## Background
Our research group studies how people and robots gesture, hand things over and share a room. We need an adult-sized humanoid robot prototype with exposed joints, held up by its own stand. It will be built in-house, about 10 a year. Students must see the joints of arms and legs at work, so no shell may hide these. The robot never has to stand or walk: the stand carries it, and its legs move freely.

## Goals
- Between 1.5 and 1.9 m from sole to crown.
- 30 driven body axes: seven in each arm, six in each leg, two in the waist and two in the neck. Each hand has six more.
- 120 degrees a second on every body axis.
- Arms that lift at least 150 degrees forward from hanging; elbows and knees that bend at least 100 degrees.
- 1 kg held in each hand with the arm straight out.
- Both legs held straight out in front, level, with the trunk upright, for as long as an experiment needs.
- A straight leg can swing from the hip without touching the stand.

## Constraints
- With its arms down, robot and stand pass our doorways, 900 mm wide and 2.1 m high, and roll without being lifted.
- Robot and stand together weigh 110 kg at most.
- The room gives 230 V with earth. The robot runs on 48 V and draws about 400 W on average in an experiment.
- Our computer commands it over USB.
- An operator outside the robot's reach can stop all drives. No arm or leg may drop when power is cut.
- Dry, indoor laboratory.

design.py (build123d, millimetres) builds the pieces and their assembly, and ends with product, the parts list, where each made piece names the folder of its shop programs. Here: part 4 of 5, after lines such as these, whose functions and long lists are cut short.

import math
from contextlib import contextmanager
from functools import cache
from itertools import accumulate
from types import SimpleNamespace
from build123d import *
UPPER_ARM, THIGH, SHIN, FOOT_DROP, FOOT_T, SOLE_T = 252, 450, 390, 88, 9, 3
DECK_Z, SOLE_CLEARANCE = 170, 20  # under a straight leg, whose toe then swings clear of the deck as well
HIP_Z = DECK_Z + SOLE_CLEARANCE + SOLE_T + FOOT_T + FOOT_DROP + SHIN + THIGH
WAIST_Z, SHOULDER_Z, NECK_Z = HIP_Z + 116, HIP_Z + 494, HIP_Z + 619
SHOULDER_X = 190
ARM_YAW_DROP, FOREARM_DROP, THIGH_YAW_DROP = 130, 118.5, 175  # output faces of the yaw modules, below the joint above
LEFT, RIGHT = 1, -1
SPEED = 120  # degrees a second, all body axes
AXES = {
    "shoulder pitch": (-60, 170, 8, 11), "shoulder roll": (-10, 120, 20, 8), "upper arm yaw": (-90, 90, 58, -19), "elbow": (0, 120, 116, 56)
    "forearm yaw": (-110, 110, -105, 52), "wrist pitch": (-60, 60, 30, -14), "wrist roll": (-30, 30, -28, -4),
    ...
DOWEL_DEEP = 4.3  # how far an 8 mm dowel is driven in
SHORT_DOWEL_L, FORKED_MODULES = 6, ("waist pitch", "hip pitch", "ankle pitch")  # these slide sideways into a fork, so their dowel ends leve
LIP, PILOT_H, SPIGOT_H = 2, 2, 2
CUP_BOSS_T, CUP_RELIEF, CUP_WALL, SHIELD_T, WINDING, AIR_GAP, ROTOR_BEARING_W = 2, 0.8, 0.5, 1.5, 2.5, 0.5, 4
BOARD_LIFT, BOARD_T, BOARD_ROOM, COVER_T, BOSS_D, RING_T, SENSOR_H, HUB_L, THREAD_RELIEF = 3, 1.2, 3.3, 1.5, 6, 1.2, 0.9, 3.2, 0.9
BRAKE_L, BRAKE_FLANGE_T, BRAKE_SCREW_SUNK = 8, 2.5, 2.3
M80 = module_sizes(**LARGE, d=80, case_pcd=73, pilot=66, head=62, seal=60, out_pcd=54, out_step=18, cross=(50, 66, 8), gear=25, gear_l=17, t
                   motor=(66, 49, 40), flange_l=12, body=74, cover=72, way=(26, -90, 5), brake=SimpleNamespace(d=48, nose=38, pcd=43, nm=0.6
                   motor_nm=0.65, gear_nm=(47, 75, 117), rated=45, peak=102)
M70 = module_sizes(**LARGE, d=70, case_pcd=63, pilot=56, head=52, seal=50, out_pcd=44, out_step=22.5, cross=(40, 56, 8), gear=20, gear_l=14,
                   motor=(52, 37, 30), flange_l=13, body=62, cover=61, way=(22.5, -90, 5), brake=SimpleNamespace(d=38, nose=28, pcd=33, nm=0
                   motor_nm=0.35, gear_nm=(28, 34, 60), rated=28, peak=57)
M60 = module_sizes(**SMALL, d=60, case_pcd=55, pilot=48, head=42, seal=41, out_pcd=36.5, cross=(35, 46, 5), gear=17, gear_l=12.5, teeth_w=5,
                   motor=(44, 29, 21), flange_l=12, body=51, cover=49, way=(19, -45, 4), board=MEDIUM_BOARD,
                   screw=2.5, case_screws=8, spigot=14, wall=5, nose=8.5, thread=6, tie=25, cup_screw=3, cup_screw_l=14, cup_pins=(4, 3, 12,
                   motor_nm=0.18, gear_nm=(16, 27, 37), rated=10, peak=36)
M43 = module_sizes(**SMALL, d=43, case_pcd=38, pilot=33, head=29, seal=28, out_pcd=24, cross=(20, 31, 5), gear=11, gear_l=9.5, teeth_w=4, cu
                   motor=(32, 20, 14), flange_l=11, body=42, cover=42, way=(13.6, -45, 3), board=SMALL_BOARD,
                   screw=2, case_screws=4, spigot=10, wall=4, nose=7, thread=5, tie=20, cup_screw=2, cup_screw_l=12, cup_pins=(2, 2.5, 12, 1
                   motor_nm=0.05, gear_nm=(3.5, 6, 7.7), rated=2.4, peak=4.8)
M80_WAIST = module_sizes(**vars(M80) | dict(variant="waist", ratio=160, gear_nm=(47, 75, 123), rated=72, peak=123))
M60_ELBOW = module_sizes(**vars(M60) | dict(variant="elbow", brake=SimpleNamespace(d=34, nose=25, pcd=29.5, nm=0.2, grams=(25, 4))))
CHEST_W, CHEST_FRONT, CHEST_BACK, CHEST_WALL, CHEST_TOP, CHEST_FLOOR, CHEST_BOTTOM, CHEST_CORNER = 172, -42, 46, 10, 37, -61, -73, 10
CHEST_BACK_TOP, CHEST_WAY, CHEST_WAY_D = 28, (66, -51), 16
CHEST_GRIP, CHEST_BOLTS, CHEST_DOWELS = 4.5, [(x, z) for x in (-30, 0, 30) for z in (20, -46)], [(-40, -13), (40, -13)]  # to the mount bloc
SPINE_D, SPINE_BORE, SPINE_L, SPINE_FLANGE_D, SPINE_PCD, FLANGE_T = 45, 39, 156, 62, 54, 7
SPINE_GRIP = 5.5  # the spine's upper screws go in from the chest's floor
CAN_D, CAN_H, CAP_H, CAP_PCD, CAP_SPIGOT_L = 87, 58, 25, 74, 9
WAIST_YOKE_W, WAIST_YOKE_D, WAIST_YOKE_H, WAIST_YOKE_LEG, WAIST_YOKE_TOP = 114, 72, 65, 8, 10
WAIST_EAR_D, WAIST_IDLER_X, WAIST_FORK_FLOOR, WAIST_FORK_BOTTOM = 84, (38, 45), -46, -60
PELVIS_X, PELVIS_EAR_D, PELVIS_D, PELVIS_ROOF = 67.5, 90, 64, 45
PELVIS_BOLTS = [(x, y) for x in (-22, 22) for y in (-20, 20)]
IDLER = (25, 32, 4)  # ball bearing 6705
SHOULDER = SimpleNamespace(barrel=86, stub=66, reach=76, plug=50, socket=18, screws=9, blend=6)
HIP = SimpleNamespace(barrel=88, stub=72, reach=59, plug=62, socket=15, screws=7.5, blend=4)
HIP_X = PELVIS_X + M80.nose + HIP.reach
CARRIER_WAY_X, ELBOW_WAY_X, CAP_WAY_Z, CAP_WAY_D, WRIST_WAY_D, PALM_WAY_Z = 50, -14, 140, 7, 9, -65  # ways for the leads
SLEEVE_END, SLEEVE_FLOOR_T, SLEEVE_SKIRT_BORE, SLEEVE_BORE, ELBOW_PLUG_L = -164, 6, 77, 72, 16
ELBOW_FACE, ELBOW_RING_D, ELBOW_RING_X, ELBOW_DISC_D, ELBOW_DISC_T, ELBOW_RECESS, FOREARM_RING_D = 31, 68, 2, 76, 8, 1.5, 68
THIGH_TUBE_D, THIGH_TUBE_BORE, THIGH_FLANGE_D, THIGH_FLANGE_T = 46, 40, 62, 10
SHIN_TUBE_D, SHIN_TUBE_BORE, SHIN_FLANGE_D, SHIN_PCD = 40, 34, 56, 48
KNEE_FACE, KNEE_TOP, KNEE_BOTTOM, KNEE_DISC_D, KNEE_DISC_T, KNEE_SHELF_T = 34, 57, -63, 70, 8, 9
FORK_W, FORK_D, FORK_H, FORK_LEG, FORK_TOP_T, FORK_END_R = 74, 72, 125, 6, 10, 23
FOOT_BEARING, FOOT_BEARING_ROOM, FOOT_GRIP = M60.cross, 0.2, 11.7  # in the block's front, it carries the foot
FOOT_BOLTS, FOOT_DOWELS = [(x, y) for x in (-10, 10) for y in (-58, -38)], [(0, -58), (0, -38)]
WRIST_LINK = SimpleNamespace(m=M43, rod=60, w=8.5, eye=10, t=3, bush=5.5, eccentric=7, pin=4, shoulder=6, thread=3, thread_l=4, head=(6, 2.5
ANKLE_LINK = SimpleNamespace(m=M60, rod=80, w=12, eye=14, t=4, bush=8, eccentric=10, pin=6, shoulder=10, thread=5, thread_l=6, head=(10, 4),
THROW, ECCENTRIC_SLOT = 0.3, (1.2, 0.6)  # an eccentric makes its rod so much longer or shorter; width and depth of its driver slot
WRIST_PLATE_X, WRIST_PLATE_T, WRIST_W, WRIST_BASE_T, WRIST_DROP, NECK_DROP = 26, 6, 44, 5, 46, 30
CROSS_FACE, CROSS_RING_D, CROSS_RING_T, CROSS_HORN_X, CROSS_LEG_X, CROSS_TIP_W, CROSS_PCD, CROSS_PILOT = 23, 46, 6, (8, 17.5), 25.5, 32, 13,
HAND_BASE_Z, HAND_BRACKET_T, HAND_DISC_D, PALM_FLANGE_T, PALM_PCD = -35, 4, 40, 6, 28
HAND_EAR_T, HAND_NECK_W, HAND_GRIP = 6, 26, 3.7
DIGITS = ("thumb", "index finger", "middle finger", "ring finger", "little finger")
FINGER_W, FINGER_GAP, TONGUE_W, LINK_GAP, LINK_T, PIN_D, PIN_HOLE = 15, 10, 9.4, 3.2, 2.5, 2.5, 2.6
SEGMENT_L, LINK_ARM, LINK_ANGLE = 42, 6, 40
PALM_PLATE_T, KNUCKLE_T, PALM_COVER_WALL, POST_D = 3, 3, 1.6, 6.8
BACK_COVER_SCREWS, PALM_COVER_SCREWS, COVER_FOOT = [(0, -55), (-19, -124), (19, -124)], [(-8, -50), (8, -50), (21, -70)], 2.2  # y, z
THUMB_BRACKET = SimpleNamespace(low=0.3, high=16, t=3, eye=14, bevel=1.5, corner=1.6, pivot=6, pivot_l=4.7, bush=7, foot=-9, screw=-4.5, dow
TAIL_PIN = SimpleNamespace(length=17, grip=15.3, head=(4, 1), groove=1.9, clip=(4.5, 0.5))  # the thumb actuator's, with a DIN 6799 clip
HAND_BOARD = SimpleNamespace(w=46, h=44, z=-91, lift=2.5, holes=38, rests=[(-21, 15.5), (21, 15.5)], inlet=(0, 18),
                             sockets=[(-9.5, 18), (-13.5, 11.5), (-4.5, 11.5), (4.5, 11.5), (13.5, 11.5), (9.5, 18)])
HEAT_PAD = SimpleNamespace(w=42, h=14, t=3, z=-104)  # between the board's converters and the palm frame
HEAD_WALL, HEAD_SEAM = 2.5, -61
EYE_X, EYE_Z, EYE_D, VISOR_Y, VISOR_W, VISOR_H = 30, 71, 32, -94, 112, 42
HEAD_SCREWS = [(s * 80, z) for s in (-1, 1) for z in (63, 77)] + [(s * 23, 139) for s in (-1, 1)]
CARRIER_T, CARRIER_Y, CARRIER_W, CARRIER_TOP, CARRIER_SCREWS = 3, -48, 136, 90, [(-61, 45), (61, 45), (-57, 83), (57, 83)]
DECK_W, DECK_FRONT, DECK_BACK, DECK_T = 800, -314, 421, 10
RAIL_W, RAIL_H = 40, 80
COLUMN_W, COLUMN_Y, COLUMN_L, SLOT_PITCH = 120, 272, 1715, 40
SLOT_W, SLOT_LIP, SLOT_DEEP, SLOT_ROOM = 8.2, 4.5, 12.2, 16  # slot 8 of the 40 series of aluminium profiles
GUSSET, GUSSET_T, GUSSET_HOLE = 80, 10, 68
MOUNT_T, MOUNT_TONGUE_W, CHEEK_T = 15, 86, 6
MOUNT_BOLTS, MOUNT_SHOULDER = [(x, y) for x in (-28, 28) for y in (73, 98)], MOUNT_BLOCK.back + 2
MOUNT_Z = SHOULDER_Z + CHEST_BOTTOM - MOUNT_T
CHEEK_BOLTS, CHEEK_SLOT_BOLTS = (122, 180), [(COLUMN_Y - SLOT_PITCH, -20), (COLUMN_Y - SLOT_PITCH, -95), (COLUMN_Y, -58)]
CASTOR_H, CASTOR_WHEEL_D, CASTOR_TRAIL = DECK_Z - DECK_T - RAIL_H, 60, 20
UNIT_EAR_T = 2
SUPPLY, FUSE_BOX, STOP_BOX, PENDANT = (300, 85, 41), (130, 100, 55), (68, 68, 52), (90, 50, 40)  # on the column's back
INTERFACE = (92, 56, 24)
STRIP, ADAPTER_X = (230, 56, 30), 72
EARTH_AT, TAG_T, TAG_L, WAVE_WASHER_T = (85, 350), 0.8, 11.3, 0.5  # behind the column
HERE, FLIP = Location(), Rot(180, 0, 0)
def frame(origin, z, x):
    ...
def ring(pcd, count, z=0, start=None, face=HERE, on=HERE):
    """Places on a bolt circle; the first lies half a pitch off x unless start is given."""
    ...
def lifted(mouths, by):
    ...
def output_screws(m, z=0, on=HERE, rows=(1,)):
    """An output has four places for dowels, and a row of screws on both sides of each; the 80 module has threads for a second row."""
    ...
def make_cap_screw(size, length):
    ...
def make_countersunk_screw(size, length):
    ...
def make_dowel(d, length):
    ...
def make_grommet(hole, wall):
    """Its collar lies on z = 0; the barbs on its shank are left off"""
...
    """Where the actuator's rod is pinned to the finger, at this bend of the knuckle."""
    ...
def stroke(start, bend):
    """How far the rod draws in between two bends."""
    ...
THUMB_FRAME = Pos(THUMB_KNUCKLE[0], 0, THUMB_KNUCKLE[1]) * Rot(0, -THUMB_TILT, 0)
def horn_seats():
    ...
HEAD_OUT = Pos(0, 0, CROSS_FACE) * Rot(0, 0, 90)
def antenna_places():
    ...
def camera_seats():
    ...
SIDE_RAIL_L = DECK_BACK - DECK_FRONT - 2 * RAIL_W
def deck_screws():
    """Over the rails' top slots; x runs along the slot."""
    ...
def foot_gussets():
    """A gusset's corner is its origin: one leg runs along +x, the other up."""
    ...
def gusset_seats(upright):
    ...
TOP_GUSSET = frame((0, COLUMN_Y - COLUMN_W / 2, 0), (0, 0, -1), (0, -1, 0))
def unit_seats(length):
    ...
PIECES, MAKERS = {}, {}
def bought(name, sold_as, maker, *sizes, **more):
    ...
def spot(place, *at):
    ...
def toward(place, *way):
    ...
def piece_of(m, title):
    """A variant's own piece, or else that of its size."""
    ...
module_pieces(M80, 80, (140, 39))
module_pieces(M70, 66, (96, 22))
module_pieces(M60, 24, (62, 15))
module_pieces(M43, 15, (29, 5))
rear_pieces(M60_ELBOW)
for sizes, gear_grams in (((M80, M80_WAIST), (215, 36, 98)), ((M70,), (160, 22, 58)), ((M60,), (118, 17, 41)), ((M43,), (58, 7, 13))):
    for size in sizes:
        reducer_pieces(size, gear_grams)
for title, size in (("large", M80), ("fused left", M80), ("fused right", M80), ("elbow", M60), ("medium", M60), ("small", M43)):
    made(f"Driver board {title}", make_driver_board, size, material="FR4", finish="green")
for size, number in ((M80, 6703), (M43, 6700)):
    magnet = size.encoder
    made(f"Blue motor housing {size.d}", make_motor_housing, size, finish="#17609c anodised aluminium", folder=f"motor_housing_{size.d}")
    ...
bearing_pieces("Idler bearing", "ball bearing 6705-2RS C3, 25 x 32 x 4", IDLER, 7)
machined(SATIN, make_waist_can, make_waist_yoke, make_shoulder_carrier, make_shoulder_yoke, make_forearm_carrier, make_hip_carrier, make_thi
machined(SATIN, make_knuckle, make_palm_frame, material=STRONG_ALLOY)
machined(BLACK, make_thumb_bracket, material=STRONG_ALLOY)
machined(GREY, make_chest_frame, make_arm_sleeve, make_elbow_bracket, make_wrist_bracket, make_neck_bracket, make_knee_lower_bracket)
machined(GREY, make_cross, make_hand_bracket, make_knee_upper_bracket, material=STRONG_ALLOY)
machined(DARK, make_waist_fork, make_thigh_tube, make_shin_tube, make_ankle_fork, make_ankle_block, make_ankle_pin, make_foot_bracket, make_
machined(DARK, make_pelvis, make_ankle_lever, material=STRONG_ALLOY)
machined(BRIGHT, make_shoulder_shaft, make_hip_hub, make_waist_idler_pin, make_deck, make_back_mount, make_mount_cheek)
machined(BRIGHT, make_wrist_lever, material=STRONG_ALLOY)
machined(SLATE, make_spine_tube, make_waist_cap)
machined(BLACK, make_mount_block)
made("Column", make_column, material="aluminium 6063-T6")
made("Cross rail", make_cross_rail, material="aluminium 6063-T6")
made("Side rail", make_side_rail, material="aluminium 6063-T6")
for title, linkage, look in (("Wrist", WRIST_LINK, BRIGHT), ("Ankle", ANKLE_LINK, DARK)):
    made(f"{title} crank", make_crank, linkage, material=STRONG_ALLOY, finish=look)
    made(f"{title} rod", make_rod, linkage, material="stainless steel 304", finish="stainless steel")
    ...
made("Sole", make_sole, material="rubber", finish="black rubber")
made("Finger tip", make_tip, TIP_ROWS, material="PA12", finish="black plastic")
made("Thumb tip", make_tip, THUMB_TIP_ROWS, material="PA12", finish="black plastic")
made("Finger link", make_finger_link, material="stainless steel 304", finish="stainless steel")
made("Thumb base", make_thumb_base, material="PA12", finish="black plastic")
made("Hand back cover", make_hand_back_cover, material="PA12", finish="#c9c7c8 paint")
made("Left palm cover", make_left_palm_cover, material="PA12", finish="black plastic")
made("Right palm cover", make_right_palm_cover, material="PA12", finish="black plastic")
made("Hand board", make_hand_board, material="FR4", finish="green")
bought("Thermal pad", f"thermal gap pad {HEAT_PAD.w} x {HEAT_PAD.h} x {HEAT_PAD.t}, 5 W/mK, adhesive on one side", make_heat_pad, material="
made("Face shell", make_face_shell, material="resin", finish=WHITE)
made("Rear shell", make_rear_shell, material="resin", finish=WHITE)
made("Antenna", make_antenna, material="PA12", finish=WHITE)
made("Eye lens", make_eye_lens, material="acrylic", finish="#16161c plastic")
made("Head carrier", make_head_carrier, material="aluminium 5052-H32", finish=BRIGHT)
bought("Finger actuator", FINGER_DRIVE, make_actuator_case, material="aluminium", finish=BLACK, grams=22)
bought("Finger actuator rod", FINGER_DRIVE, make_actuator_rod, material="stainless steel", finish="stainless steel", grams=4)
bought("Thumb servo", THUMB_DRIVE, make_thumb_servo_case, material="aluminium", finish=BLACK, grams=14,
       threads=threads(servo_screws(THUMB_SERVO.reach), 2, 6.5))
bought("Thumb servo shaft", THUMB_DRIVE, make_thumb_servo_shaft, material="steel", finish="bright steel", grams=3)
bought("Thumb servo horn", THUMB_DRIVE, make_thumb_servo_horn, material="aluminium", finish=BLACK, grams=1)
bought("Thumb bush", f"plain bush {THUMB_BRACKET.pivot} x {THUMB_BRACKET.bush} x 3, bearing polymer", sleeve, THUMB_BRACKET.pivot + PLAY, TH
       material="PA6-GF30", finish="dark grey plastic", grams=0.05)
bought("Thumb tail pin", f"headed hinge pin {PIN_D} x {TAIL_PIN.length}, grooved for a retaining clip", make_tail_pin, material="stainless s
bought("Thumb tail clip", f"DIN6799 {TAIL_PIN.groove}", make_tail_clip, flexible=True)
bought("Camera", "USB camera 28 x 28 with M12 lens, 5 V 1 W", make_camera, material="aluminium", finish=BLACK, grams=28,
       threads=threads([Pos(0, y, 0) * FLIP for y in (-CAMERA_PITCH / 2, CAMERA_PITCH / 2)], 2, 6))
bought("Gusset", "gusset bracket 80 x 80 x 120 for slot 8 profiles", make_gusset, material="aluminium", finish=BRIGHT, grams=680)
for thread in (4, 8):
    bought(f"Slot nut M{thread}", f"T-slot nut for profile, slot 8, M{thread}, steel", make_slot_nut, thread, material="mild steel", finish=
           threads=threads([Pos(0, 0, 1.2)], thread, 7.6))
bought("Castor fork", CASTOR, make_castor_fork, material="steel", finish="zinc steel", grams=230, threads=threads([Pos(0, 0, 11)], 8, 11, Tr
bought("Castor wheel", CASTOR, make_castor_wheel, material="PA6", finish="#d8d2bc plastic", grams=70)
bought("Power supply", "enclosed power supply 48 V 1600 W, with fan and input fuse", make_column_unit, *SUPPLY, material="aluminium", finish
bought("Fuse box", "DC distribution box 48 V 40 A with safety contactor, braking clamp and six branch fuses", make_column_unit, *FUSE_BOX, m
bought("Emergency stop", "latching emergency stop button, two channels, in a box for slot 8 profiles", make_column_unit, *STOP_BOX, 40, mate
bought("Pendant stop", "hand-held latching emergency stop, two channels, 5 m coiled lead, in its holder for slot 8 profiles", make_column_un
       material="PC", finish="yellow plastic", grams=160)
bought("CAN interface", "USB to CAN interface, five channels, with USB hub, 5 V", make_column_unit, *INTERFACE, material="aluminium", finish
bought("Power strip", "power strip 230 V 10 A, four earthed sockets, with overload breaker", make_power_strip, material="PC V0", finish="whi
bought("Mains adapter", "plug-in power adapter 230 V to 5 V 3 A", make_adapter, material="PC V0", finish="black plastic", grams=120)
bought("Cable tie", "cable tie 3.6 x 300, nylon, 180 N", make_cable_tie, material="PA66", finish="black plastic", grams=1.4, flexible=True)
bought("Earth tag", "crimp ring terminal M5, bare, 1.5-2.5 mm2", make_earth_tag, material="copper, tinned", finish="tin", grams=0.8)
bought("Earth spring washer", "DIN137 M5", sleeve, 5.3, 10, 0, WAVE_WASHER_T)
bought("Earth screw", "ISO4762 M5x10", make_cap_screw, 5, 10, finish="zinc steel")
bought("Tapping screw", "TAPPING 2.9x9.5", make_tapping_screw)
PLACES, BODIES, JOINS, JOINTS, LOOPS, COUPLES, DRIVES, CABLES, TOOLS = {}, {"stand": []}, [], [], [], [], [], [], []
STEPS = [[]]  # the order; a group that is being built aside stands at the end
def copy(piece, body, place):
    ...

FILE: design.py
def step(names, place, *moves):
    """The moves lead from the place outward, in that place's axes."""
    if len(moves) > 1:
        STEPS[-1].append({"put": names, "path": [toward(place, *move) for move in moves]})
    elif moves:
        STEPS[-1].append({"put": names, "from": toward(place, *Vector(moves[0]).normalized()), "travel": round(Vector(moves[0]).length)})
    else:
        STEPS[-1].append({"put": names})


def put(piece, body, place, *moves):
    step([name := copy(piece, body, place)], place, *moves)
    return name


@contextmanager
def aside(name, place, *moves):
    """What is put inside is built as a group, and then brought to its place."""
    STEPS.append([])
    yield
    STEPS[0].append({"group": name, "steps": STEPS.pop()})
    step(["@" + name], place, *moves)


def fasten(piece, body, seats, travel):
    """Fasteners that point the same way go in at one step."""
    ways = {}
    for seat in seats:
        ways.setdefault(tuple(round(v, 3) + 0.0 for v in toward(seat, 0, 0, 1)), []).append(seat)
    for alike in ways.values():
        step([copy(piece, body, seat) for seat in alike], alike[0], (0, 0, travel))


def screw_piece(size, length, sunk=False, lock="thread lock"):
    """The black cap screws are of class 12.9."""
    name = f"{'Countersunk' if sunk else 'Cap'} screw M{size}x{length}, {lock}"
    bought(name, f"{'ISO10642' if sunk else 'ISO4762'} M{size}x{length}", make_countersunk_screw if sunk else make_cap_screw, size, length, finish="zinc steel" if size > 5 else "blackened steel")
    return name


def screws(size, length, body, seats, sunk=False, deep=0):
    fasten(screw_piece(size, length, sunk), body, seats, length + 1 + deep)


def flange_screws(length, body, seats):
    """Between a tube's two flanges, the M3 screws are set in from the side, two by two."""
    for pair in zip(seats[::2], seats[1::2]):
        step([copy(screw_piece(3, length), body, seat) for seat in pair], pair[0], (0, 0, 30), (45, 0, 0))


def dowels(d, length, body, places, tight_in, travel=None):
    bought(name := f"Dowel pin {d}x{length}", f"ISO2338 {d}x{length}", make_dowel, d, length)
    step(pins := [copy(name, body, place) for place in places], places[0], (0, 0, travel or length))
    JOINS.extend([pin, tight_in, "press"] for pin in pins)
    return pins


def dowel(d, length, body, place, tight_in, travel=None):
    dowels(d, length, body, [place], tight_in, travel)


def output_dowel(m, body, face, flange, short):
    length, deep = (SHORT_DOWEL_L, SHORT_DOWEL_L - SPIGOT_H) if short else (8, DOWEL_DEEP)
    dowel(m.dowel, length, body, face * Pos(m.out_pcd / 2, 0, -deep), flange)


def grommet(hole, wall, body, mouth, tight_in):
    bought(name := f"Grommet {hole}", f"push-in cable grommet for a {hole} mm hole, {wall:g} long", make_grommet, hole, wall, material="rubber EPDM", finish="black rubber")
    JOINS.append([put(name, body, mouth, (0, 0, wall + 2)), tight_in, "press"])


def bearing(name, outer_body, inner_body, place, move):
    rings = [copy(f"{name} outer ring", outer_body, place), copy(f"{name} inner ring", inner_body, place)]
    step(rings, place, move)
    return rings


def hinge(name, on, moves, place, axis, span=None):
    JOINTS.append({"name": name, "type": "hinge", "on": on, "moves": moves, "at": spot(place), "axis": toward(place, *axis), **({"range": span} if span else {})})


def angle(axis, side):
    return AXES[axis][2 if side == LEFT else 3]


def travel_of(axis, side):
    return [limit - angle(axis, side) for limit in AXES[axis][:2]]


def swung(axis, side, about):
    return Location((0, 0, 0), about, angle(axis, side))


def module(name, m, case, seat, out, face, *moves):
    """Builds a joint module and brings it to its seat. case and out are the bodies that its case and its output belong to."""
    d, rotor, turn = m.d, f"{name} rotor", seat_of(m, face)
    ahead, behind = (0, 0, 60), (0, 0, -60)
    with aside(f"{name} module", seat, *moves or [(0, 0, -80)]):
        housing = put(f"Bearing housing {d}", case, seat)
        seal = put(f"Output seal {d}", case, seat, ahead)
        _, inner = bearing(f"Output bearing {d}", case, out, seat * Pos(0, 0, m.z_bearing), behind)
        with aside(f"{name} flange", turn, ahead):  # the bare flange lies on an anvil for its dowel, so no bearing takes the press
            flange = put(f"Output flange {d}", out, turn)
            output_dowel(m, out, face, flange, short=name.endswith(FORKED_MODULES))
        put(f"Bearing shim {d}", case, seat, behind)
        disc = put(f"Clamp disc {d}", out, turn, behind)
        _, pin, pin_l, _ = m.cup_pins
        pins = dowels(pin, pin_l, out, [turn * p for p in cup_pins(m, m.z_cup - CUP_BOSS_T + pin_l)], disc)
        cup = put(piece_of(m, "Flexspline"), out, turn, behind)
        JOINS.extend([each, cup, "glue"] for each in pins)
        tube = put(piece_of(m, "Output tube"), out, turn, behind)
        screws(m.cup_screw, m.cup_screw_l, out, [turn * p for p in cup_seats(m)], deep=40)
        put(piece_of(m, "Circular spline"), case, seat, behind)
        with aside(f"{name} motor", seat, behind):
            shell = put(piece_of(m, "Blue motor housing" if name in BLUE_MODULES else "Motor housing"), case, seat)
            rear = bearing(f"Rotor bearing {m.family}", case, rotor, seat * Pos(0, 0, m.z_back + 1), ahead)
            if m.brake:
                on_wall = seat * Pos(0, 0, m.z_wall)
                step([copy(f"Brake body {d}", case, on_wall), copy(f"Brake disc {d}", rotor, on_wall)], seat, ahead)
                screws(2, 5, case, [seat * p for p in brake_screws(m, m.z_back + BRAKE_SCREW_SUNK)])
            stator = put(f"Motor stator {d}", case, seat, ahead)
            with aside(rotor, seat, ahead):
                shaft = put(piece_of(m, "Rotor shaft"), rotor, seat)
                bush = put(f"Rotor bush {m.family}", rotor, seat * Pos(0, 0, m.z_motor_ring), behind)
                magnets = put(f"Motor rotor {d}", rotor, seat, behind if m.brake else ahead)
                front = bearing(f"Rotor bearing {m.family}", case, rotor, seat * Pos(0, 0, m.z_front_bearing), ahead)
            put(f"Wave spring {m.family}", case, seat * Pos(0, 0, m.z_spring), ahead)
            shield = put(f"Bearing shield {d}", case, seat, ahead)
            cam = put(piece_of(m, "Wave generator"), rotor, seat, ahead)
            fast_ring = put(f"Encoder ring {m.family}", rotor, seat * Pos(0, 0, m.z_motor_ring) * FLIP, ahead)
            put(f"Driver board {OTHER_BOARDS.get(name, m.board.name)}", case, seat * Pos(0, 0, m.z_board) * FLIP, ahead)
        screws(m.screw, m.tie, case, [seat * p for p in tie_seats(m)])
        with aside(f"{name} output encoder", seat, behind):
            hub = put(f"Encoder hub {m.family}", out, turn * Pos(0, 0, m.z_output_ring))
            slow_ring = put(f"Encoder ring {m.family}", out, turn * Pos(0, 0, m.z_output_ring), ahead)
        put(f"Rear cover {d}", case, seat * Pos(0, 0, -m.stretch), behind)
        screws(2, 8, case, [seat * p for p in cover_seats(m)])
    # No bearing has more than one tight ring. The rear one, bonded, locates the rotor; the front one's outer ring floats under the wave spring.
    JOINS.extend([a, b, "press"] for a, b in ((seal, housing), (inner, disc), (front[1], shaft), (bush, shaft)))
    JOINS.extend([a, b, "glue"] for a, b in ((rear[0], shell), (rear[1], shaft), (stator, shell), (magnets, shaft), (cam, shaft), (tube, flange), (fast_ring, shaft), (slow_ring, hub)))
    return SimpleNamespace(name=name, m=m, case=case, out=out, seat=seat, face=face, motor=[stator, magnets], gear=[cam, cup])


def driven(unit, axis, side, place, about, case_moves=False):
    """The joint that a module drives, and its rotor, which follows by the reducer's ratio."""
    m, rotor = unit.m, f"{unit.name} rotor"
    on, moves = (unit.out, unit.case) if case_moves else (unit.case, unit.out)
    centre = Location(unit.seat.position) * Location((0, 0, 0), place.orientation)
    hinge(unit.name, on, moves, centre, about, travel_of(axis, side))
    hinge(rotor, unit.case, rotor, Location((unit.seat * Pos(0, 0, m.z_stack)).position) * Location((0, 0, 0), place.orientation), about)
    COUPLES.append({"follows": rotor, "drive": unit.name, "ratio": m.ratio if case_moves else -m.ratio, "between": unit.gear, "unit": True})
    DRIVES.append({"joint": unit.name, "by": unit.motor, "rated": m.rated, "peak": m.peak, "speed": SPEED, "brake": bool(m.brake)})


def bolt_case(unit, wall, length):
    screws(unit.m.screw, length, unit.case, ring(unit.m.case_pcd, unit.m.case_screws, wall, on=unit.seat))


def bolt_output(unit, grip, length, deep=4, rows=(1,)):
    screws(unit.m.screw, length, unit.out, output_screws(unit.m, grip, unit.face, rows), deep=deep)


def rods(title, link, unit, name, follower, pivot, lever, about, span):
    """A crank on the module's output and two rods to the lever: a parallelogram, so the follower turns as the crank does."""
    crank = unit.face * CRANK_CLOCK.inverse()
    put(f"{title} crank", unit.out, crank, (0, 0, 20))
    bolt_output(unit, link.grip, 8 if link is ANKLE_LINK else 6, link.crank_t)
    hinge(f"{name} pivot", unit.case, follower, pivot, about, span)
    for k, pin in enumerate(crank_pins(link, link.crank_t)):
        head, foot, rod = crank * pin, lever * pin, f"{name} rod {k + 1}"
        eye = frame(spot(head, 0, 0, (link.shoulder - link.seat - link.t) / 2), toward(head, 0, 0, 1), foot.position - head.position)
        eye *= Rot(0, 0, -math.degrees(math.atan2(THROW, link.rod)))  # the eccentric stands in the middle of its range
        with aside(rod, eye, (0, 0, 20)):
            bar = put(f"{title} rod", rod, eye)
            JOINS.append([put(f"{title} rod bush", rod, eye, (0, 0, 10)), bar, "press"])
            JOINS.append([put(f"{title} rod eccentric", rod, eye * Pos(link.rod, 0, 0), (0, 0, 10)), bar, "glue"])
        for body, mouth in ((unit.out, head), (follower, foot)):
            fasten(f"{title} shoulder screw, thread lock", body, lifted([mouth], -link.seat), 20)
        hinge(rod, unit.out, rod, head * Pos(0, 0, link.t / 2), (0, 0, 1))
        LOOPS.append({"between": [rod, follower], "at": spot(foot, 0, 0, link.t / 2), "axis": toward(foot, 0, 0, 1)})


BLUE_MODULES = ("right hip pitch", "neck pitch")
# The last large board of a limb has a smaller, fused outlet, to the left or right.
OTHER_BOARDS = {"left knee": "fused left", "right upper arm yaw": "fused left", "right knee": "fused right", "left upper arm yaw": "fused right", "left elbow": "elbow", "right elbow": "elbow"}
SIDE_NAME = {LEFT: "left", RIGHT: "right"}
COLUMN_FOOT = Pos(0, COLUMN_Y, DECK_Z)


def on_column(z, back=True):
    return frame((0, COLUMN_Y + COLUMN_W / 2, z), (0, 1, 0), (0, 0, 1)) if back else frame((COLUMN_W / 2, COLUMN_Y, z), (1, 0, 0), (0, 0, 1))


# Both stops lie above the reach of the feet. The operator takes the pendant from its holder, and stands with it outside the robot's reach.
COLUMN_UNITS = {"Power supply": (on_column(450), SUPPLY), "Emergency stop": (on_column(1700), STOP_BOX), "Pendant stop": (on_column(1580), PENDANT),
                "Fuse box": (on_column(1355), FUSE_BOX), "CAN interface": (on_column(1325, False), INTERFACE)}
STRIP_PLACE = Pos(-345, 128, DECK_Z) * Rot(0, 0, 22)
EARTH_PLACE = Pos(*EARTH_AT, DECK_Z) * Rot(0, 0, 90)


def slot_nuts(size, seats, grip, place, move):
    step([copy(f"Slot nut M{size}", "stand", seat * Pos(0, 0, -grip - SLOT_LIP)) for seat in seats], place, move)


def build_stand():
    deck, mount, rail_z = Pos(0, 0, DECK_Z), Pos(0, 0, MOUNT_Z), CASTOR_H + RAIL_H / 2
    seats = [deck * p for p in deck_screws()]
    put("Deck", "stand", deck)
    for y in (DECK_FRONT + RAIL_W / 2, DECK_BACK - RAIL_W / 2):
        castors = [Pos(s * (DECK_W / 2 - RAIL_W), y, CASTOR_H) for s in (LEFT, RIGHT)]
        with aside(f"{'front' if y < 0 else 'rear'} rail", HERE, (0, 0, -30)):
            put("Cross rail", "stand", frame((-DECK_W / 2, y, rail_z), (1, 0, 0), (0, 1, 0)))
            slot_nuts(8, [p for p in seats if abs(p.position.Y - y) < 1], DECK_T, HERE, (DECK_W, 0, 0))
            slot_nuts(8, [p * FLIP for p in castors], 0, HERE, (DECK_W, 0, 0))
            for place in castors:
                step([copy(piece, "stand", place * Rot(0, 0, 90)) for piece in ("Castor fork", "Castor wheel")], HERE, (0, 0, -20))
    for s in (LEFT, RIGHT):
        x = s * (DECK_W - RAIL_W) / 2
        with aside(f"{SIDE_NAME[s]} rail", HERE, (s * 60, 0, 0)):
            put("Side rail", "stand", frame((x, DECK_FRONT + RAIL_W, rail_z), (0, 1, 0), (1, 0, 0)))
            slot_nuts(8, [p for p in seats if abs(p.position.X - x) < 1], DECK_T, HERE, (0, SIDE_RAIL_L, 0))
    screws(8, 20, "stand", seats)
    gussets, top = [deck * g for g in foot_gussets()], mount * TOP_GUSSET
    cheeks = [mount * frame((x, 0, 0), (1, 0, 0), (0, 1, 0)) for x in (COLUMN_W / 2, -COLUMN_W / 2 - CHEEK_T)]
    outside = lambda y, z: [mount * frame((s * (COLUMN_W / 2 + CHEEK_T), y, z), (s, 0, 0), (0, 0, 1)) for s in (LEFT, RIGHT)]
    gusset_bolts, cheek_bolts = [g * p for g in gussets + [top] for p in gusset_seats(True)], [p for at in CHEEK_SLOT_BOLTS for p in outside(*at)]
    unit_bolts = [place * p for place, sizes in COLUMN_UNITS.values() for p in unit_seats(sizes[0])]
    put("Column", "stand", COLUMN_FOOT, (0, 0, 50))
    step([copy(f"Slot nut M{size}", "stand", seat * Pos(0, 0, -grip - SLOT_LIP)) for size, grip, some in ((8, GUSSET_T, gusset_bolts), (8, CHEEK_T, cheek_bolts), (4, UNIT_EAR_T, unit_bolts))
          for seat in some], HERE, (0, 0, COLUMN_L))
    for place in gussets + [top]:
        put("Gusset", "stand", place, (40, 0, 40))
    screws(8, 20, "stand", gusset_bolts + [g * p for g in gussets for p in gusset_seats(False)])
    put("Back mount", "stand", mount, (0, -100, 0))
    screws(8, 25, "stand", [top * p for p in gusset_seats(False)])
    block = put("Mount block", "stand", CHEST, (0, 0, 40))
    screws(8, 30, "stand", [mount * Pos(*at) * FLIP for at in MOUNT_BOLTS], deep=15)
    for place in on_chest_back(CHEST_DOWELS, -12):
        dowel(6, 20, "stand", CHEST * place, block)
    for s, place in zip((LEFT, RIGHT), cheeks):
        put("Mount cheek", "stand", place, (0, 0, s * 30))
    screws(8, 16, "stand", cheek_bolts)
    screws(6, 16, "stand", [p for y in CHEEK_BOLTS for p in outside(y, MOUNT_T / 2)])
    for piece, (place, sizes) in COLUMN_UNITS.items():
        put(piece, "stand", place, (0, 0, 30))
    fasten(screw_piece(4, 12, lock="nylon patch"), "stand", unit_bolts, 13)
    for piece, lift in (("Earth tag", 0), ("Earth spring washer", TAG_T), ("Earth screw", TAG_T + WAVE_WASHER_T)):
        put(piece, "stand", EARTH_PLACE * Pos(0, 0, lift), (0, 0, 15))
    JOINS.append([strip := put("Power strip", "stand", STRIP_PLACE, (0, 0, 40)), "Deck-1", "rests"])
    JOINS.append([put("Mains adapter", "stand", STRIP_PLACE * Pos(ADAPTER_X, 0, STRIP[2]), (0, 0, 30)), strip, "press"])  # the socket's springs grip its blades


CHEST, WAIST, HIPS = Pos(0, 0, SHOULDER_Z), Pos(0, 0, WAIST_Z), Pos(0, 0, HIP_Z)
SPINE = CHEST * Pos(0, 0, CHEST_BOTTOM)
UNITS = {}  # the modules by the name of their joint


def fit_module(name, *sizes):
    UNITS[name] = module(name, *sizes)
    return UNITS[name]


def outward(side):
    """Turns a piece of the left side into its copy on the right."""
    return HERE if side == LEFT else ABOUT_FACE


FORWARD_SWING = (-1, 0, 0)

def build_chest():
    with aside("chest", CHEST, (0, -30, 0)):
        cap = put("Waist cap", "stand", WAIST)
        grommet(CAP_WAY_D, 7, "stand", WAIST * cap_way()[0], cap)
        put("Spine tube", "stand", SPINE, (0, 0, 20))
        screws(3, 12, "stand", ring(CAP_PCD, 8, FLANGE_T - SPINE_L, on=SPINE))
        put("Chest frame", "stand", CHEST, (0, 0, 20))
        screws(3, 12, "stand", spine_screws(SPINE_GRIP, SPINE), deep=7)
    screws(6, 20, "stand", [CHEST * p for p in on_chest_back(CHEST_BOLTS, CHEST_GRIP)], deep=6)
    for side, s in SIDE_NAME.items():
        seat = outward(side) * CHEST_SEAT
        face = CHEST * swung("shoulder pitch", side, FORWARD_SWING) * out_face(M70, seat)
        unit = fit_module(f"{s} shoulder pitch", M70, "stand", CHEST * seat, f"{s} shoulder", face, (0, 0, -16), (0, 100, 0))
        bolt_case(unit, CHEST_WALL, 40)
        driven(unit, "shoulder pitch", side, HERE, FORWARD_SWING)


def build_waist():
    with aside("waist can", HERE, (0, 0, -40)):
        put("Waist can", "stand", WAIST)
        yaw = fit_module("waist yaw", M80, "stand", WAIST * seat_of(M80, WAIST_YAW_OUT), "waist", WAIST * WAIST_YAW_OUT)
        bolt_case(yaw, M80.wall, 40)
    screws(3, 6, "stand", [WAIST * p for p in can_screws(CAN_D)], sunk=True)
    driven(yaw, "waist yaw", LEFT, HERE, (0, 0, 1))
    put("Waist yoke", "waist", WAIST, (0, 0, -20))
    bolt_output(yaw, WAIST_YOKE_TOP, 16)
    with aside("waist fork", HERE, (2.5, 0, 0), (0, 0, -100)):
        fork = put("Waist fork", "pelvis", WAIST)
        pitch = fit_module("waist pitch", M80_WAIST, "pelvis", WAIST * seat_of(M80, WAIST_OUT), "waist", WAIST * WAIST_OUT, (0, 0, -14), (0, 100, 0))
        bolt_case(pitch, M80.wall, 40)
        outer, inner = bearing("Idler bearing", "pelvis", "waist", WAIST * sideways(WAIST_IDLER_X[1] - IDLER[2]), (0, 0, 20))
        for y in (-20, 20):
            dowel(3, 8, "pelvis", WAIST * Pos(0, y, WAIST_FORK_BOTTOM + DOWEL_DEEP) * FLIP, fork)
    bolt_output(pitch, 4.5, 10, rows=(1, 2))
    driven(pitch, "waist pitch", LEFT, HERE, FORWARD_SWING, case_moves=True)
    pin = put("Waist idler pin", "waist", idler := WAIST * sideways(WAIST_YOKE_W / 2), (0, 0, 25))
    screws(3, 10, "waist", ring(IDLER[1] + 4, 4, 3, on=idler), sunk=True)
    JOINS.extend([[outer, fork, "press"], [inner, pin, "glue"]])
    put("Pelvis", "pelvis", HIPS, (0, 0, -20))
    screws(6, 25, "pelvis", [HIPS * Pos(*at, PELVIS_ROOF) * FLIP for at in PELVIS_BOLTS])
    for side, s in SIDE_NAME.items():
        seat = outward(side) * PELVIS_SEAT
        unit = fit_module(f"{s} hip pitch", M80, "pelvis", HIPS * seat, f"{s} hip", HIPS * swung("hip pitch", side, FORWARD_SWING) * out_face(M80, seat), (0, 0, -12.6), (0, -100, 0))
        bolt_case(unit, M80.wall, 40)
        driven(unit, "hip pitch", side, HERE, FORWARD_SWING)


def build_roll_joint(title, hub, c, side, centre, limb):
    """Hub, carrier and roll module of a shoulder or hip. Gives the frame of the yoke that hangs on it."""
    s, joint = SIDE_NAME[side], title.lower()
    pitch, body, about = UNITS[f"{s} {joint} pitch"], f"{s} {joint}", (0, -side, 0)
    swing = centre * swung(f"{joint} pitch", side, FORWARD_SWING)
    carrier, yoke = swing * (HERE if side == LEFT else Rot(0, 180, 0)), swing * swung(f"{joint} roll", side, about)
    put(hub, body, pitch.face, (0, 0, 20))
    bolt_output(pitch, 6, 12, 42)
    put(f"{title} carrier", body, carrier, (30, 0, 0))
    screws(4, 16 if c is SHOULDER else 12, body, [carrier * stub_end(c) * p for p in stub_screws(c, c.stub)], sunk=True)
    roll = fit_module(f"{s} {joint} roll", M80, body, carrier * ROLL_SEAT, limb, yoke * ROLL_OUT, (0, 0, -95))
    bolt_case(roll, M80.wall, 40)
    driven(roll, f"{joint} roll", side, swing, about)
    FRAMES[body], FRAMES[limb] = swing, yoke
    return roll, yoke


FRAMES = {"stand": HERE, "waist": WAIST, "pelvis": HIPS}


def build_two_axis_joint(name, bracket, base, body, drop, side, second, last, clock=HERE, sign=1):
    """A wrist or the neck: the pitch module swings the cross through two rods, and the cross carries the second module."""
    axis = name.split()[-1]
    about = (-sign, 0, 0)
    swing, pivot, cross_body = swung(f"{axis} pitch", side, about), base * Pos(0, 0, -drop - WRIST_LINK.rod), f"{name} cross"
    cross = pivot * swing * clock
    twist = (0, sign, 0)
    tip = cross * swung(f"{axis} {second}", side, twist)
    first = fit_module(f"{name} pitch", M43, body, base * wrist_seat(drop), f"{name} crank", base * Pos(0, 0, -drop) * swing * sideways(WRIST_LEVER_X) * CRANK_CLOCK)
    bolt_case(first, WRIST_PLATE_T, 30)
    driven(first, f"{axis} pitch", side, base, about)
    outer, inner = bearing("Output bearing 43", body, cross_body, pivot * sideways(CROSS_END - M43.cross[2]), (0, 0, 15))
    with aside(cross_body, pivot, (-60, 0, 0)):
        journal = put("Cross", cross_body, cross)
        unit = fit_module(f"{name} {second}", M43, cross_body, cross * seat_of(M43, CROSS_OUT), last, tip * clock_back(clock) * CROSS_OUT)
        bolt_case(unit, M43.wall, 25)
    JOINS.extend([[outer, bracket, "glue"], [inner, journal, "press"]])
    lever = pivot * swing * sideways(0)
    dowel(M43.dowel, 8, cross_body, cross * sideways(CROSS_END - DOWEL_DEEP) * Pos(CROSS_PCD / 2, 0, 0), journal)
    put("Wrist lever", cross_body, lever, (0, 0, 15))
    screws(2.5, 10, cross_body, ring(CROSS_PCD, 4, WRIST_SCREW_X, on=lever), deep=4)
    rods("Wrist", WRIST_LINK, first, name, cross_body, pivot * Pos(WRIST_PLATE_X + 3, 0, 0), lever * Pos(0, 0, WRIST_LEVER_X), about, travel_of(f"{axis} pitch", side))
    driven(unit, f"{axis} {second}", side, cross, twist)
    FRAMES[cross_body], FRAMES[last] = cross, tip * clock_back(clock)
    return unit, tip * clock_back(clock)


def clock_back(clock):
    """The right wrist has its cross the other way up; the hand's bracket is turned back on it."""
    return Rot(0, 180, 0) if clock is FLIP else HERE


def build_arm(side):
    s, out = SIDE_NAME[side], outward(side)
    yoke_body, upper, fore, wrist = f"{s} shoulder yoke", f"{s} upper arm", f"{s} forearm", f"{s} wrist"
    roll, yoke = build_roll_joint("Shoulder", "Shoulder shaft", SHOULDER, side, CHEST * Pos(side * SHOULDER_X, 0, 0), yoke_body)
    sleeve_frame = yoke * swung("upper arm yaw", side, (0, 0, side)) * out
    elbow_frame = sleeve_frame * Pos(0, 0, -UPPER_ARM)
    forearm = elbow_frame * swung("elbow", side, (-side, 0, 0))
    base = forearm * swung("forearm yaw", side, (0, 0, side)) * Pos(0, 0, -FOREARM_DROP)
    FRAMES.update({upper: elbow_frame, fore: forearm, wrist: base})
    with aside(yoke_body, yoke, (0, -100, 0)):
        put("Shoulder yoke", yoke_body, yoke)
        yaw = fit_module(f"{s} upper arm yaw", M70, yoke_body, yoke * seat_of(M70, ARM_YAW_OUT), upper, sleeve_frame * ARM_YAW_OUT, (0, 0, -180))
        bolt_case(yaw, M70.wall, 40)
    bolt_output(roll, 6, 12, rows=(1, 2))
    driven(yaw, "upper arm yaw", side, yoke, (0, 0, side))
    put("Arm sleeve", upper, sleeve_frame, (0, 0, -30))
    bolt_output(yaw, SLEEVE_FLOOR_T, 12, 30)
    put("Elbow bracket", upper, elbow_frame, (0, 0, -30))
    screws(3, 10, upper, [sleeve_frame * p for p in sleeve_screws()], sunk=True)
    elbow = fit_module(f"{s} elbow", M60_ELBOW, upper, elbow_frame * seat_of(M60, ELBOW_OUT), fore, forearm * ELBOW_OUT)
    bolt_case(elbow, M60.wall, 30)
    driven(elbow, "elbow", side, elbow_frame, (-side, 0, 0))
    with aside(fore, forearm, (20, 0, 0)):
        carrier = put("Forearm carrier", fore, forearm)
        grommet(M60.spigot, 4, fore, forearm * sideways(ELBOW_FACE + ELBOW_DISC_T - ELBOW_RECESS), carrier)
        turn = fit_module(f"{s} forearm yaw", M60, fore, forearm * seat_of(M60, FOREARM_OUT) * Rot(0, 0, side * 90), wrist, base * downward(0), (0, 0, -170))
        bolt_case(turn, M60.wall, 30)
    bolt_output(elbow, 3.5, 8)
    driven(turn, "forearm yaw", side, forearm, (0, 0, side))
    STEPS[-1].append({"put": [tie := copy("Cable tie", fore, forearm * Pos(0, 0, TIE_Z) * ABOUT_FACE)], "in_place": "tied"})
    JOINS.append([tie, carrier, "tie"])
    bracket = put("Wrist bracket", wrist, base, (0, 0, -20))
    bolt_output(turn, WRIST_BASE_T, 10)
    unit, hand = build_two_axis_joint(wrist, bracket, base, wrist, WRIST_DROP, side, "roll", f"{s} hand", HERE if side == LEFT else FLIP, side)
    with aside(f"{s} hand", hand, (0, -30, 0)):
        build_hand(side, hand)
    bolt_output(unit, HAND_GRIP, 8)


def tip_bend(bend):
    """How far the crossed link has curled the tip at this bend of the knuckle."""
    root = (Pos(0, 0, SEGMENT_L) * Rot(0, -bend, 0) * Pos(LINK_ROOT[0], 0, LINK_ROOT[1])).position
    spread = math.acos((LINK_ARM ** 2 + root.length ** 2 - LINK_L ** 2) / (2 * LINK_ARM * root.length))
    return math.degrees(math.atan2(root.X, root.Z) - spread - math.atan2(*LINK_TIP))


def build_finger(name, axis, side, body, holder, place):
    bend, sideways_in = angle(axis, side), lambda at, length: at * across(0, 0, -length / 2)
    segment_frame = place * Rot(0, bend, 0)
    tip_frame = segment_frame * Pos(0, 0, -SEGMENT_L) * Rot(0, tip_bend(bend), 0)
    root, end = place * Pos(LINK_ROOT[0], 0, LINK_ROOT[1]), tip_frame * Pos(LINK_TIP[0], 0, LINK_TIP[1])
    pull = ACTUATOR_PIN.position - rod_pin(bend)
    tail = place * ACTUATOR_PIN * Rot(0, math.degrees(math.atan2(pull.X, pull.Z)), 0)
    eye = tail * Pos(0, 0, -pull.length)
    case, rod, tip, link = (f"{name} {part}" for part in ("actuator", "rod", "tip", "link"))
    base = put(holder[0], body, holder[1])
    put("Finger link", link, frame(spot(root, 0, -LINK_T / 2, 0), toward(root, 0, 1, 0), end.position - root.position), (20, 0, 0))
    dowel(PIN_D, 8, body, sideways_in(root, 8), base, 12)
    step(actuator := [copy("Finger actuator", case, tail), copy("Finger actuator rod", rod, eye)], place, (-25, 0, 0))
    if axis == "thumb":  # nylon doesn't keep a plain pin
        head = tail * across(0, 0, FINGER_W / 2 + 0.1)
        JOINS.append([pin := put("Thumb tail pin", body, head, (0, 0, 25)), base, "press"])
        JOINS.append([put("Thumb tail clip", body, head * Pos(0, 0, -TAIL_PIN.grip - TAIL_PIN.clip[1]), (-10, 0, 0)), pin, "clamp"])
    else:
        dowel(PIN_D, 14, body, sideways_in(tail, 14), base, 20)
    pad = put("Thumb tip" if axis == "thumb" else "Finger tip", tip, tip_frame, (0, 0, -25))
    dowel(PIN_D, 8, tip, sideways_in(end, 8), pad, 14)  # in nylon the link's pins are only snug: the segment's cheeks keep them in
    segment = put("Finger segment", name, segment_frame, (30, 0, 0))
    dowel(PIN_D, 14, name, sideways_in(tip_frame, 14), segment, 16)
    dowel(PIN_D, 14, name, sideways_in(place, 14), segment, 16)
    dowel(PIN_D, 14, name, sideways_in(eye, 14), segment, 16)
    first = {f"{SIDE_NAME[side]} {arm_axis}": 0 for arm_axis in list(AXES)[:7]}
    if axis == "index finger":  # it pinches against the thumb, and closes fully once that has swung aside
        first[f"{SIDE_NAME[side]} thumb swing"] = travel_of("thumb swing", side)[0]
    FRAMES[case] = tail
    hinge(case, body, case, tail, (0, 1, 0))
    JOINTS.append({"name": name, "type": "slide", "on": case, "moves": rod, "at": spot(eye), "axis": toward(tail, 0, 0, 1), "range": [stroke(bend, limit) for limit in AXES[axis][:2]], "after": first})
    hinge(f"{name} knuckle", body, name, place, (0, 1, 0))
    hinge(tip, name, tip, tip_frame, (0, 1, 0))
    hinge(link, body, link, root, (0, 1, 0))
    LOOPS.append({"between": [name, rod], "at": spot(eye), "axis": toward(place, 0, 1, 0)})
    LOOPS.append({"between": [link, tip], "at": spot(end), "axis": toward(place, 0, 1, 0)})
    DRIVES.append({"joint": name, "by": actuator, "rated": 180, "peak": 220, "speed": 14})


def build_hand(side, bracket):
    s, palm = SIDE_NAME[side], bracket * outward(side)
    hand, thumb = f"{s} hand", f"{s} thumb base"
    frame_copy = put("Palm frame", hand, palm)
    put("Hand bracket", hand, bracket, (0, 0, 20))
    screws(3, 10, hand, ring(PALM_PCD, 4, HAND_BASE_Z, 0, on=bracket), sunk=True)
    grommet(WRIST_WAY_D, HAND_BRACKET_T + PALM_FLANGE_T, hand, palm * Pos(0, 0, HAND_BASE_Z), frame_copy)
    for digit, place in zip(DIGITS[1:], finger_frames()[::side]):
        with aside(f"{s} {digit}", palm, (-40, 0, 0)):
            build_finger(f"{s} {digit}", digit, side, hand, ("Knuckle", palm * place), palm * place)
        screws(2, 6, hand, lifted(knuckle_screws(palm * place), PALM_PLATE_T))
    root, behind = palm * thumb_root(side), THUMB_REACH + PALM_PLATE_T
    base = root * Rot(0, 0, -side * (90 + angle("thumb swing", side)))
    cheeks = put("Thumb bracket", hand, root, (-40, 0, 0))
    dowels(PIN_D, 6, hand, thumb_dowels(behind - 6.3, root), cheeks, 8)
    screws(3, 8, hand, thumb_screws(behind, root), sunk=True)
    step(servo := [copy("Thumb servo", hand, root), copy("Thumb servo shaft", thumb, base)], palm, (-45, 0, 0))
    JOINS.append([put("Thumb bush", hand, root * Pos(0, 0, THUMB_BRACKET.high + THUMB_BRACKET.t), (0, 0, 6)), cheeks, "press"])
    screws(2, 12, hand, servo_screws(behind, root))
    JOINS.append([put("Thermal pad", hand, palm * sideways(PALM_BACK + HAND_BOARD.lift, HEAT_PAD.z), (0, 0, 20)), frame_copy, "glue"])
    put("Hand board", hand, palm * sideways(PALM_BACK + HAND_BOARD.lift, HAND_BOARD.z), (0, 0, 20))
    screws(2, 5, hand, [palm * p for p in hand_board_seats(PALM_BACK + HAND_BOARD.lift + BOARD_T)])
    put("Hand back cover", hand, palm, (40, 0, 0))
    screws(2, 5, hand, [palm * p for p in cover_screws(PALM_BACK + COVER_FOOT, 1)])
    put(f"{s.title()} palm cover", hand, palm, (-40, 0, 0))
    screws(2, 5, hand, [palm * p * FLIP for p in cover_screws(PALM_FACE - COVER_FOOT, -1, side)])
    put("Thumb servo horn", thumb, base, (0, 0, 4), (30, 0, 0))
    with aside(f"{s} thumb", base, (0, 0, -5.5), (60, 0, 0)):
        build_finger(f"{s} thumb", "thumb", side, thumb, ("Thumb base", base), base * THUMB_FRAME)
    fasten("Tapping screw", thumb, [base * p for p in horn_seats()], 12)
    hinge(f"{s} thumb swing", hand, thumb, root, (0, 0, -side), travel_of("thumb swing", side))
    DRIVES.append({"joint": f"{s} thumb swing", "by": servo, "rated": 0.3, "peak": 0.8, "speed": SPEED})
    TOOLS.append({"on": frame_copy, "at": spot(palm, PALM_FACE, 0, -100), "payload_kg": 1})
    FRAMES[f"{s} palm"] = palm


def build_leg(side):
    s, out = SIDE_NAME[side], outward(side)
    yoke_body, thigh, shin, block_body, foot_body = f"{s} thigh yoke", f"{s} thigh", f"{s} shin", f"{s} ankle", f"{s} foot"
    roll, yoke = build_roll_joint("Hip", "Hip hub", HIP, side, HIPS * Pos(side * HIP_X, 0, 0), yoke_body)
    twist = yoke * swung("thigh yaw", side, (0, 0, side)) * out
    above = twist * Pos(0, 0, -THIGH)
    below = above * swung("knee", side, (side, 0, 0))
    fork_frame, about = below * Pos(0, 0, -SHIN), (-side, 0, 0)
    swing = swung("ankle pitch", side, about)
    block = fork_frame * swing * out
    foot = block * swung("ankle roll", side, (0, -side, 0))
    FRAMES.update({thigh: above, shin: below, block_body: block})
    with aside(yoke_body, yoke, (0, -110, 0)):
        put("Thigh yoke", yoke_body, yoke)
        yaw = fit_module(f"{s} thigh yaw", M80, yoke_body, yoke * seat_of(M80, THIGH_YAW_OUT), thigh, twist * THIGH_YAW_OUT, (0, 0, -230))
        bolt_case(yaw, M80.wall, 40)
    bolt_output(roll, 6, 12)
    driven(yaw, "thigh yaw", side, yoke, (0, 0, side))
    with aside(thigh, twist, (0, 0, -20)):
        put("Knee upper bracket", thigh, above)
        put("Thigh tube", thigh, twist * Pos(0, 0, -THIGH_YAW_DROP), (0, 0, 20))
        flange_screws(16, thigh, ring(M80.out_pcd, 8, KNEE_TOP + THIGH_FLANGE_T, on=above))
    first, *others = (twist * p for p in thigh_screws(THIGH_YAW_DROP + THIGH_FLANGE_T))
    flange_screws(16, thigh, [*others, first])
    knee = fit_module(f"{s} knee", M80, thigh, above * seat_of(M80, KNEE_OUT), shin, below * KNEE_OUT)
    bolt_case(knee, M80.wall, 40)
    driven(knee, "knee", side, above, (side, 0, 0))
    with aside(shin, below, (60, 0, 0)):
        fork = put("Ankle fork", shin, fork_frame)
        put("Shin tube", shin, tube := below * Pos(0, 0, KNEE_BOTTOM), (0, 0, 20))
        flange_screws(16, shin, ring(SHIN_PCD, 8, FORK_H + FLANGE_T, on=fork_frame))
        put("Knee lower bracket", shin, below, (0, 0, 20))
        flange_screws(12, shin, shin_screws(-FLANGE_T, tube))  # the driver comes up through the empty fork
        pitch = fit_module(f"{s} ankle pitch", M60, shin, fork_frame * FORK_SEAT * out, f"{s} ankle crank", fork_frame * Pos(0, 0, ANKLE_LINK.rod) * swing * sideways(ANKLE_LEVER_X) * CRANK_CLOCK,
                           (0, 0, -11), (80, 0, 0))
        bolt_case(pitch, FORK_LEG, 30)
        driven(pitch, "ankle pitch", side, fork_frame, about)
        with aside(f"{s} ankle block", fork_frame, (0, 0, -70)):
            housing = put("Ankle block", block_body, block)
            tilt = fit_module(f"{s} ankle roll", M43, block_body, block * BLOCK_SEAT, foot_body, foot * BLOCK_OUT)
            bolt_case(tilt, M43.wall, 25)
        for piece, turn in (("Ankle pin", ABOUT_FACE), ("Ankle lever", HERE)):
            lever = fork_frame * swing * turn * sideways(0)
            outer, inner = bearing("Idler bearing", shin, block_body, lever * Pos(0, 0, FORK_W / 2 - IDLER[2]), (0, 0, 15))
            with aside(f"{s} {piece.lower()}", lever, (0, 0, 25)):
                journal = put(piece, block_body, lever)
                for place in journal_dowels(JOURNAL_END + 7, FLIP, lever) if piece == "Ankle lever" else []:
                    dowel(JOURNAL_DOWEL, 12, block_body, place, journal)
            JOINS.extend([[outer, fork, "press"], [inner, journal, "glue"]])
            screws(3, 16, block_body, journal_screws(ANKLE_SCREW_X, lever), deep=12)
        rods("Ankle", ANKLE_LINK, pitch, f"{s} ankle", block_body, fork_frame, lever * Pos(0, 0, ANKLE_LEVER_X), about, travel_of("ankle pitch", side))
        driven(tilt, "ankle roll", side, block, (0, -side, 0))
        with aside(foot_body, foot, (0, -20, 0)):
            heel = put("Foot bracket", foot_body, foot)
            for at in FOOT_DOWELS:
                dowel(3, 8, foot_body, foot * Pos(*at, DOWEL_DEEP - FOOT_DROP) * FLIP, heel)
            plate = put("Foot", foot_body, foot * Pos(0, 0, -FOOT_DROP), (0, 0, -20))
            screws(4, 16, foot_body, [foot * Pos(*at, -FOOT_DROP - FOOT_T) * FLIP for at in FOOT_BOLTS], sunk=True)
            JOINS.append([put("Sole", foot_body, foot * Pos(0, 0, -FOOT_DROP - FOOT_T - SOLE_T), (0, 0, -20)), plate, "glue"])
            outer, inner = bearing("Output bearing 60", block_body, foot_body, foot * BLOCK_OUT, (0, 0, -15))
        bolt_output(tilt, FOOT_GRIP, 16)
        JOINS.extend([[outer, housing, "glue"], [inner, heel, "glue"]])  # it cures with the foot bolted on, in line with the module's own bearing
    bolt_output(knee, 4.5, 10)


def build_head():
    floor = CHEST * Pos(0, 0, CHEST_FLOOR)
    put("Neck post", "stand", floor, (0, 0, 3), (0, -80, 0))
    screws(3, 16, "stand", neck_screws(FLANGE_T, on=floor))
    base = floor * Pos(0, 0, NECK_POST_L) * Rot(0, 180, 0)
    bracket = put("Neck bracket", "stand", base, (0, 0, -20))
    screws(2.5, 10, "stand", ring(M60.out_pcd, 8, WRIST_BASE_T, on=base * downward(0)))
    yaw, _ = build_two_axis_joint("neck", bracket, base, "stand", NECK_DROP, LEFT, "yaw", "head", Rot(90, 0, 0))
    head = yaw.face * HEAD_OUT.inverse()
    put("Head carrier", "head", head, (0, 0, 20))
    bolt_output(yaw, CARRIER_T, 6)
    for s in (LEFT, RIGHT):
        put("Camera", "head", head * facing(s * EYE_X, CARRIER_Y - CARRIER_T, EYE_Z), (0, 0, 20))
    screws(2, 8, "head", [head * p for p in camera_seats()])
    rear = put("Rear shell", "head", head, (0, 15, 0), (0, 40, 200))
    fasten("Tapping screw", "head", [head * facing(x, CARRIER_Y - CARRIER_T, z) for x, z in CARRIER_SCREWS], 12)
    face = put("Face shell", "head", head, (0, -70, 0))
    fasten("Tapping screw", "head", [head * facing(x, HEAD_SEAM - 3, z) for x, z in HEAD_SCREWS], 25)
    for s, place in zip((LEFT, RIGHT), antenna_places()):
        JOINS.append([put("Eye lens", "head", head * facing(s * EYE_X, VISOR_Y + 6, EYE_Z), (0, 0, 15)), face, "glue"])
        JOINS.append([put("Antenna", "head", head * place, (0, 0, 20)), rear, "glue"])
    FRAMES["head"] = head


def build_robot():
    build_stand()
    build_chest()
    build_waist()
    for side in (LEFT, RIGHT):
        build_leg(side)
    for side in (LEFT, RIGHT):
        build_arm(side)
    build_head()
    wire_robot()

@cache
def shape(piece):
    maker, sizes = MAKERS[piece]
    return maker(*sizes)


def placed(piece):
    return [place * shape(piece) for place in PLACES[piece]]


# ================================================================ cables
RED = "#7a1c1c rubber"
LEAD_BEND = 8
HAND_SOCKET_X = PALM_BACK + HAND_BOARD.lift + BOARD_T + 1
AFT, FORE, ABOVE, BELOW = (0, 1, 0), (0, -1, 0), (0, 0, 1), (0, 0, -1)


def via(body, place, *points):
    return [[body, spot(place, *p), None] for p in points]


def aimed(body, place, point, way):
    return [[body, spot(place, *point), toward(place, *Vector(way).normalized())]]


def socket_side(unit, place, way):
    return 1 if Vector(toward(unit.seat, 1, 0, 0)).dot(Vector(toward(place, *way))) > 0 else -1


def socket_mouth(unit, side):
    _, out, along, high = unit.m.board.plug
    return unit.case, unit.seat * plug_frame(unit.m, side) * Pos(out, side * along, unit.m.z_board - BOARD_T - high)


def socket(name, place, way, leaving):
    """The lead's end in that one of a module's two sockets which lies toward way. Its keyed plug, which goes on after the lead is threaded, is drawn as a straight
    length of lead; on the large boards the bus pair branches off to a small plug beside it"""
    unit = UNITS[name]
    side, (out, along, up), sense = socket_side(unit, place, way), unit.m.board.lead, 1 if leaving else -1
    lead = Vector(out, side * along, up)
    return [p for share in (0, 1)[::sense] for p in aimed(*socket_mouth(unit, side), tuple(lead * share), lead * sense)]


def beside_socket(body, cross, side, leaving=False):
    """The lead to a cross's module lies along the pitch axis as it turns into its socket, and so passes under the pitch module."""
    _, out, _, high = M43.board.plug
    return aimed(body, cross, (-LEAD_BEND, M43.nose - CROSS_FACE - M43.z_board + BOARD_T + high, side * (out + M43.board.lead[0] + LEAD_BEND)), (-1 if leaving else 1, 0, 0))


def into_bore(name):
    unit = UNITS[name]
    return aimed(unit.case, unit.seat, (0, 0, unit.m.z_end + 4), (0, 0, 1)) + aimed(unit.out, unit.face, (0, 0, 4), (0, 0, 1))


def through_bore(name, place, way):
    """From a socket, round into the module's own hollow shaft, and out at its output."""
    unit = UNITS[name]
    s = socket_side(unit, place, way)
    return socket(name, place, way, True) + via(unit.case, unit.seat * Pos(0, 0, unit.m.z_end), (s * 26, -14, -3), (s * 16, -18, -6), (s * 4, -7, -7)) + into_bore(name)


def cable(d, *runs, finish=RED):
    """Points without a direction take it from their neighbours."""
    points = [p for run in runs for p in run]
    for k, point in enumerate(points):
        at = Vector(point[1])
        ways = [(at - Vector(points[k - 1][1])).normalized()] if k else []
        ways += [(Vector(p[1]) - at).normalized() for p in points[k + 1:k + 2]]
        point[2] = point[2] or [round(v, 4) for v in sum(ways, Vector()).normalized()]
    CABLES.append({"d": d, "finish": finish, "through": points})


def terminal(piece, end, across_unit, leaving=True):
    """On the top (end 1) or bottom (-1) of a unit on the column."""
    place, sizes = COLUMN_UNITS[piece]
    return aimed("stand", place, (end * sizes[0] / 2, across_unit, 0.6 * sizes[2]), (end if leaving else -end, 0, 0))


# The lead is tied where the wrist bracket never comes. Past the tie it hangs in a loop, which the forearm's whole turn takes up.
FOREARM_LOOP = {LEFT: [(-42, 10, -138), (-32, 44, -158), (4, 60, -167), (40, 40, -166), (42, 14, -165)],
                RIGHT: [(-46, -8, -134), (-66, -6, -152), (-58, 32, -163), (-20, 54, -166), (12, 46, -165)]}


def wire_arm(s):
    n = SIDE_NAME[s]
    shoulder, yoke, upper, fore, wrist, cross = ((f"{n} {b}", FRAMES[f"{n} {b}"]) for b in ("shoulder", "shoulder yoke", "upper arm", "forearm", "wrist", "wrist cross"))
    chest, palm = ("stand", CHEST), (f"{n} hand", FRAMES[f"{n} palm"])
    cable(3, terminal("Fuse box", 1, s * 38), via(*chest, (s * 70, 345, -170), (s * 88, 220, -190), (s * 82, 100, -120)),
          *(aimed(*chest, (s * (CHEST_WAY[0] + 2), y, CHEST_WAY[1]), FORE) for y in (CHEST_BACK + 2, CHEST_BACK - CHEST_WALL)),
          via(*chest, (s * 54, 22, -46), (s * 28, 29, -27)), socket(f"{n} shoulder pitch", HERE, AFT, False))
    cable(3, through_bore(f"{n} shoulder pitch", HERE, FORE), aimed(*shoulder, (-s * 62, 0, 0), (s, 0, 0)), aimed(*shoulder, (-s * CARRIER_WAY_X, 12, 0), AFT),
          aimed(*shoulder, (-s * CARRIER_WAY_X, 38, 0), AFT), via(*shoulder, (-s * 33, 55, -14), (-s * 14, 34, -31)), socket(f"{n} shoulder roll", shoulder[1], BELOW, False))
    cable(3, socket(f"{n} shoulder roll", shoulder[1], ABOVE, True), via(*shoulder, (-s * 12, 40, 32), (s * 11, 51, 19)), via(*yoke, (s * 44, 38, -22), (s * 44, 18, -44), (s * 36, 10, -59)),
          socket(f"{n} upper arm yaw", yoke[1], (s, 0, 0), False))
    cable(3, through_bore(f"{n} upper arm yaw", yoke[1], (-s, 0, 0)), aimed(*upper, (ELBOW_WAY_X, 0, 86), BELOW), aimed(*upper, (ELBOW_WAY_X, 0, 62), BELOW),
          via(*upper, (-24, s * 20, 38), (-29, s * 44, 19)), socket(f"{n} elbow", upper[1], (0, s, 0), False))
    cable(2, socket(f"{n} elbow", upper[1], (0, -s, 0), True), via(*upper, (-33, -s * 40, 4)), via(*fore, (-31, -s * 30, -39), (-8, -s * 36, -54)),
          socket(f"{n} forearm yaw", fore[1], (0, -s, 0), False))
    cable(2, socket(f"{n} forearm yaw", fore[1], (0, s, 0), True), via(*fore, (-10, s * 35, -55), (-40, s * 14, -34), (-46, s * 2, -9)), into_bore(f"{n} elbow"),
          via(*fore, (45, s * 5, -11), (36, s * 30, -46), (-1, s * 41, -73), (-30, s * 18, -92)), *(aimed(*fore, (-TIED_AT, 0, TIE_Z + dz), BELOW) for dz in (3, -3)),
          via(*fore, *FOREARM_LOOP[s]), socket(f"{n} wrist pitch", wrist[1], AFT, False))
    cable(2, socket(f"{n} wrist pitch", wrist[1], FORE, True), via(*wrist, (-25, -30, -49), (-44, -22, -62)), via(*cross, (-40, 16, s * 18)), beside_socket(*cross, s),
          socket(f"{n} wrist roll", palm[1], ABOVE, False))
    cable(2, socket(f"{n} wrist roll", palm[1], BELOW, True), beside_socket(*cross, -s, True), via(*cross, (-16, 14, -s * 25)), via(*palm, (-5, s * 5, -26)), aimed(*palm, (0, 0, -35), BELOW),
          aimed(*palm, (0, 0, -55), BELOW), aimed(*palm, (PALM_FACE + 0.5, 0, PALM_WAY_Z + 3), (1, 0, 0)),
          *(aimed(*palm, (HAND_SOCKET_X, 0, HAND_BOARD.z + z), BELOW) for z in (HAND_BOARD.h / 2, HAND_BOARD.inlet[1])))
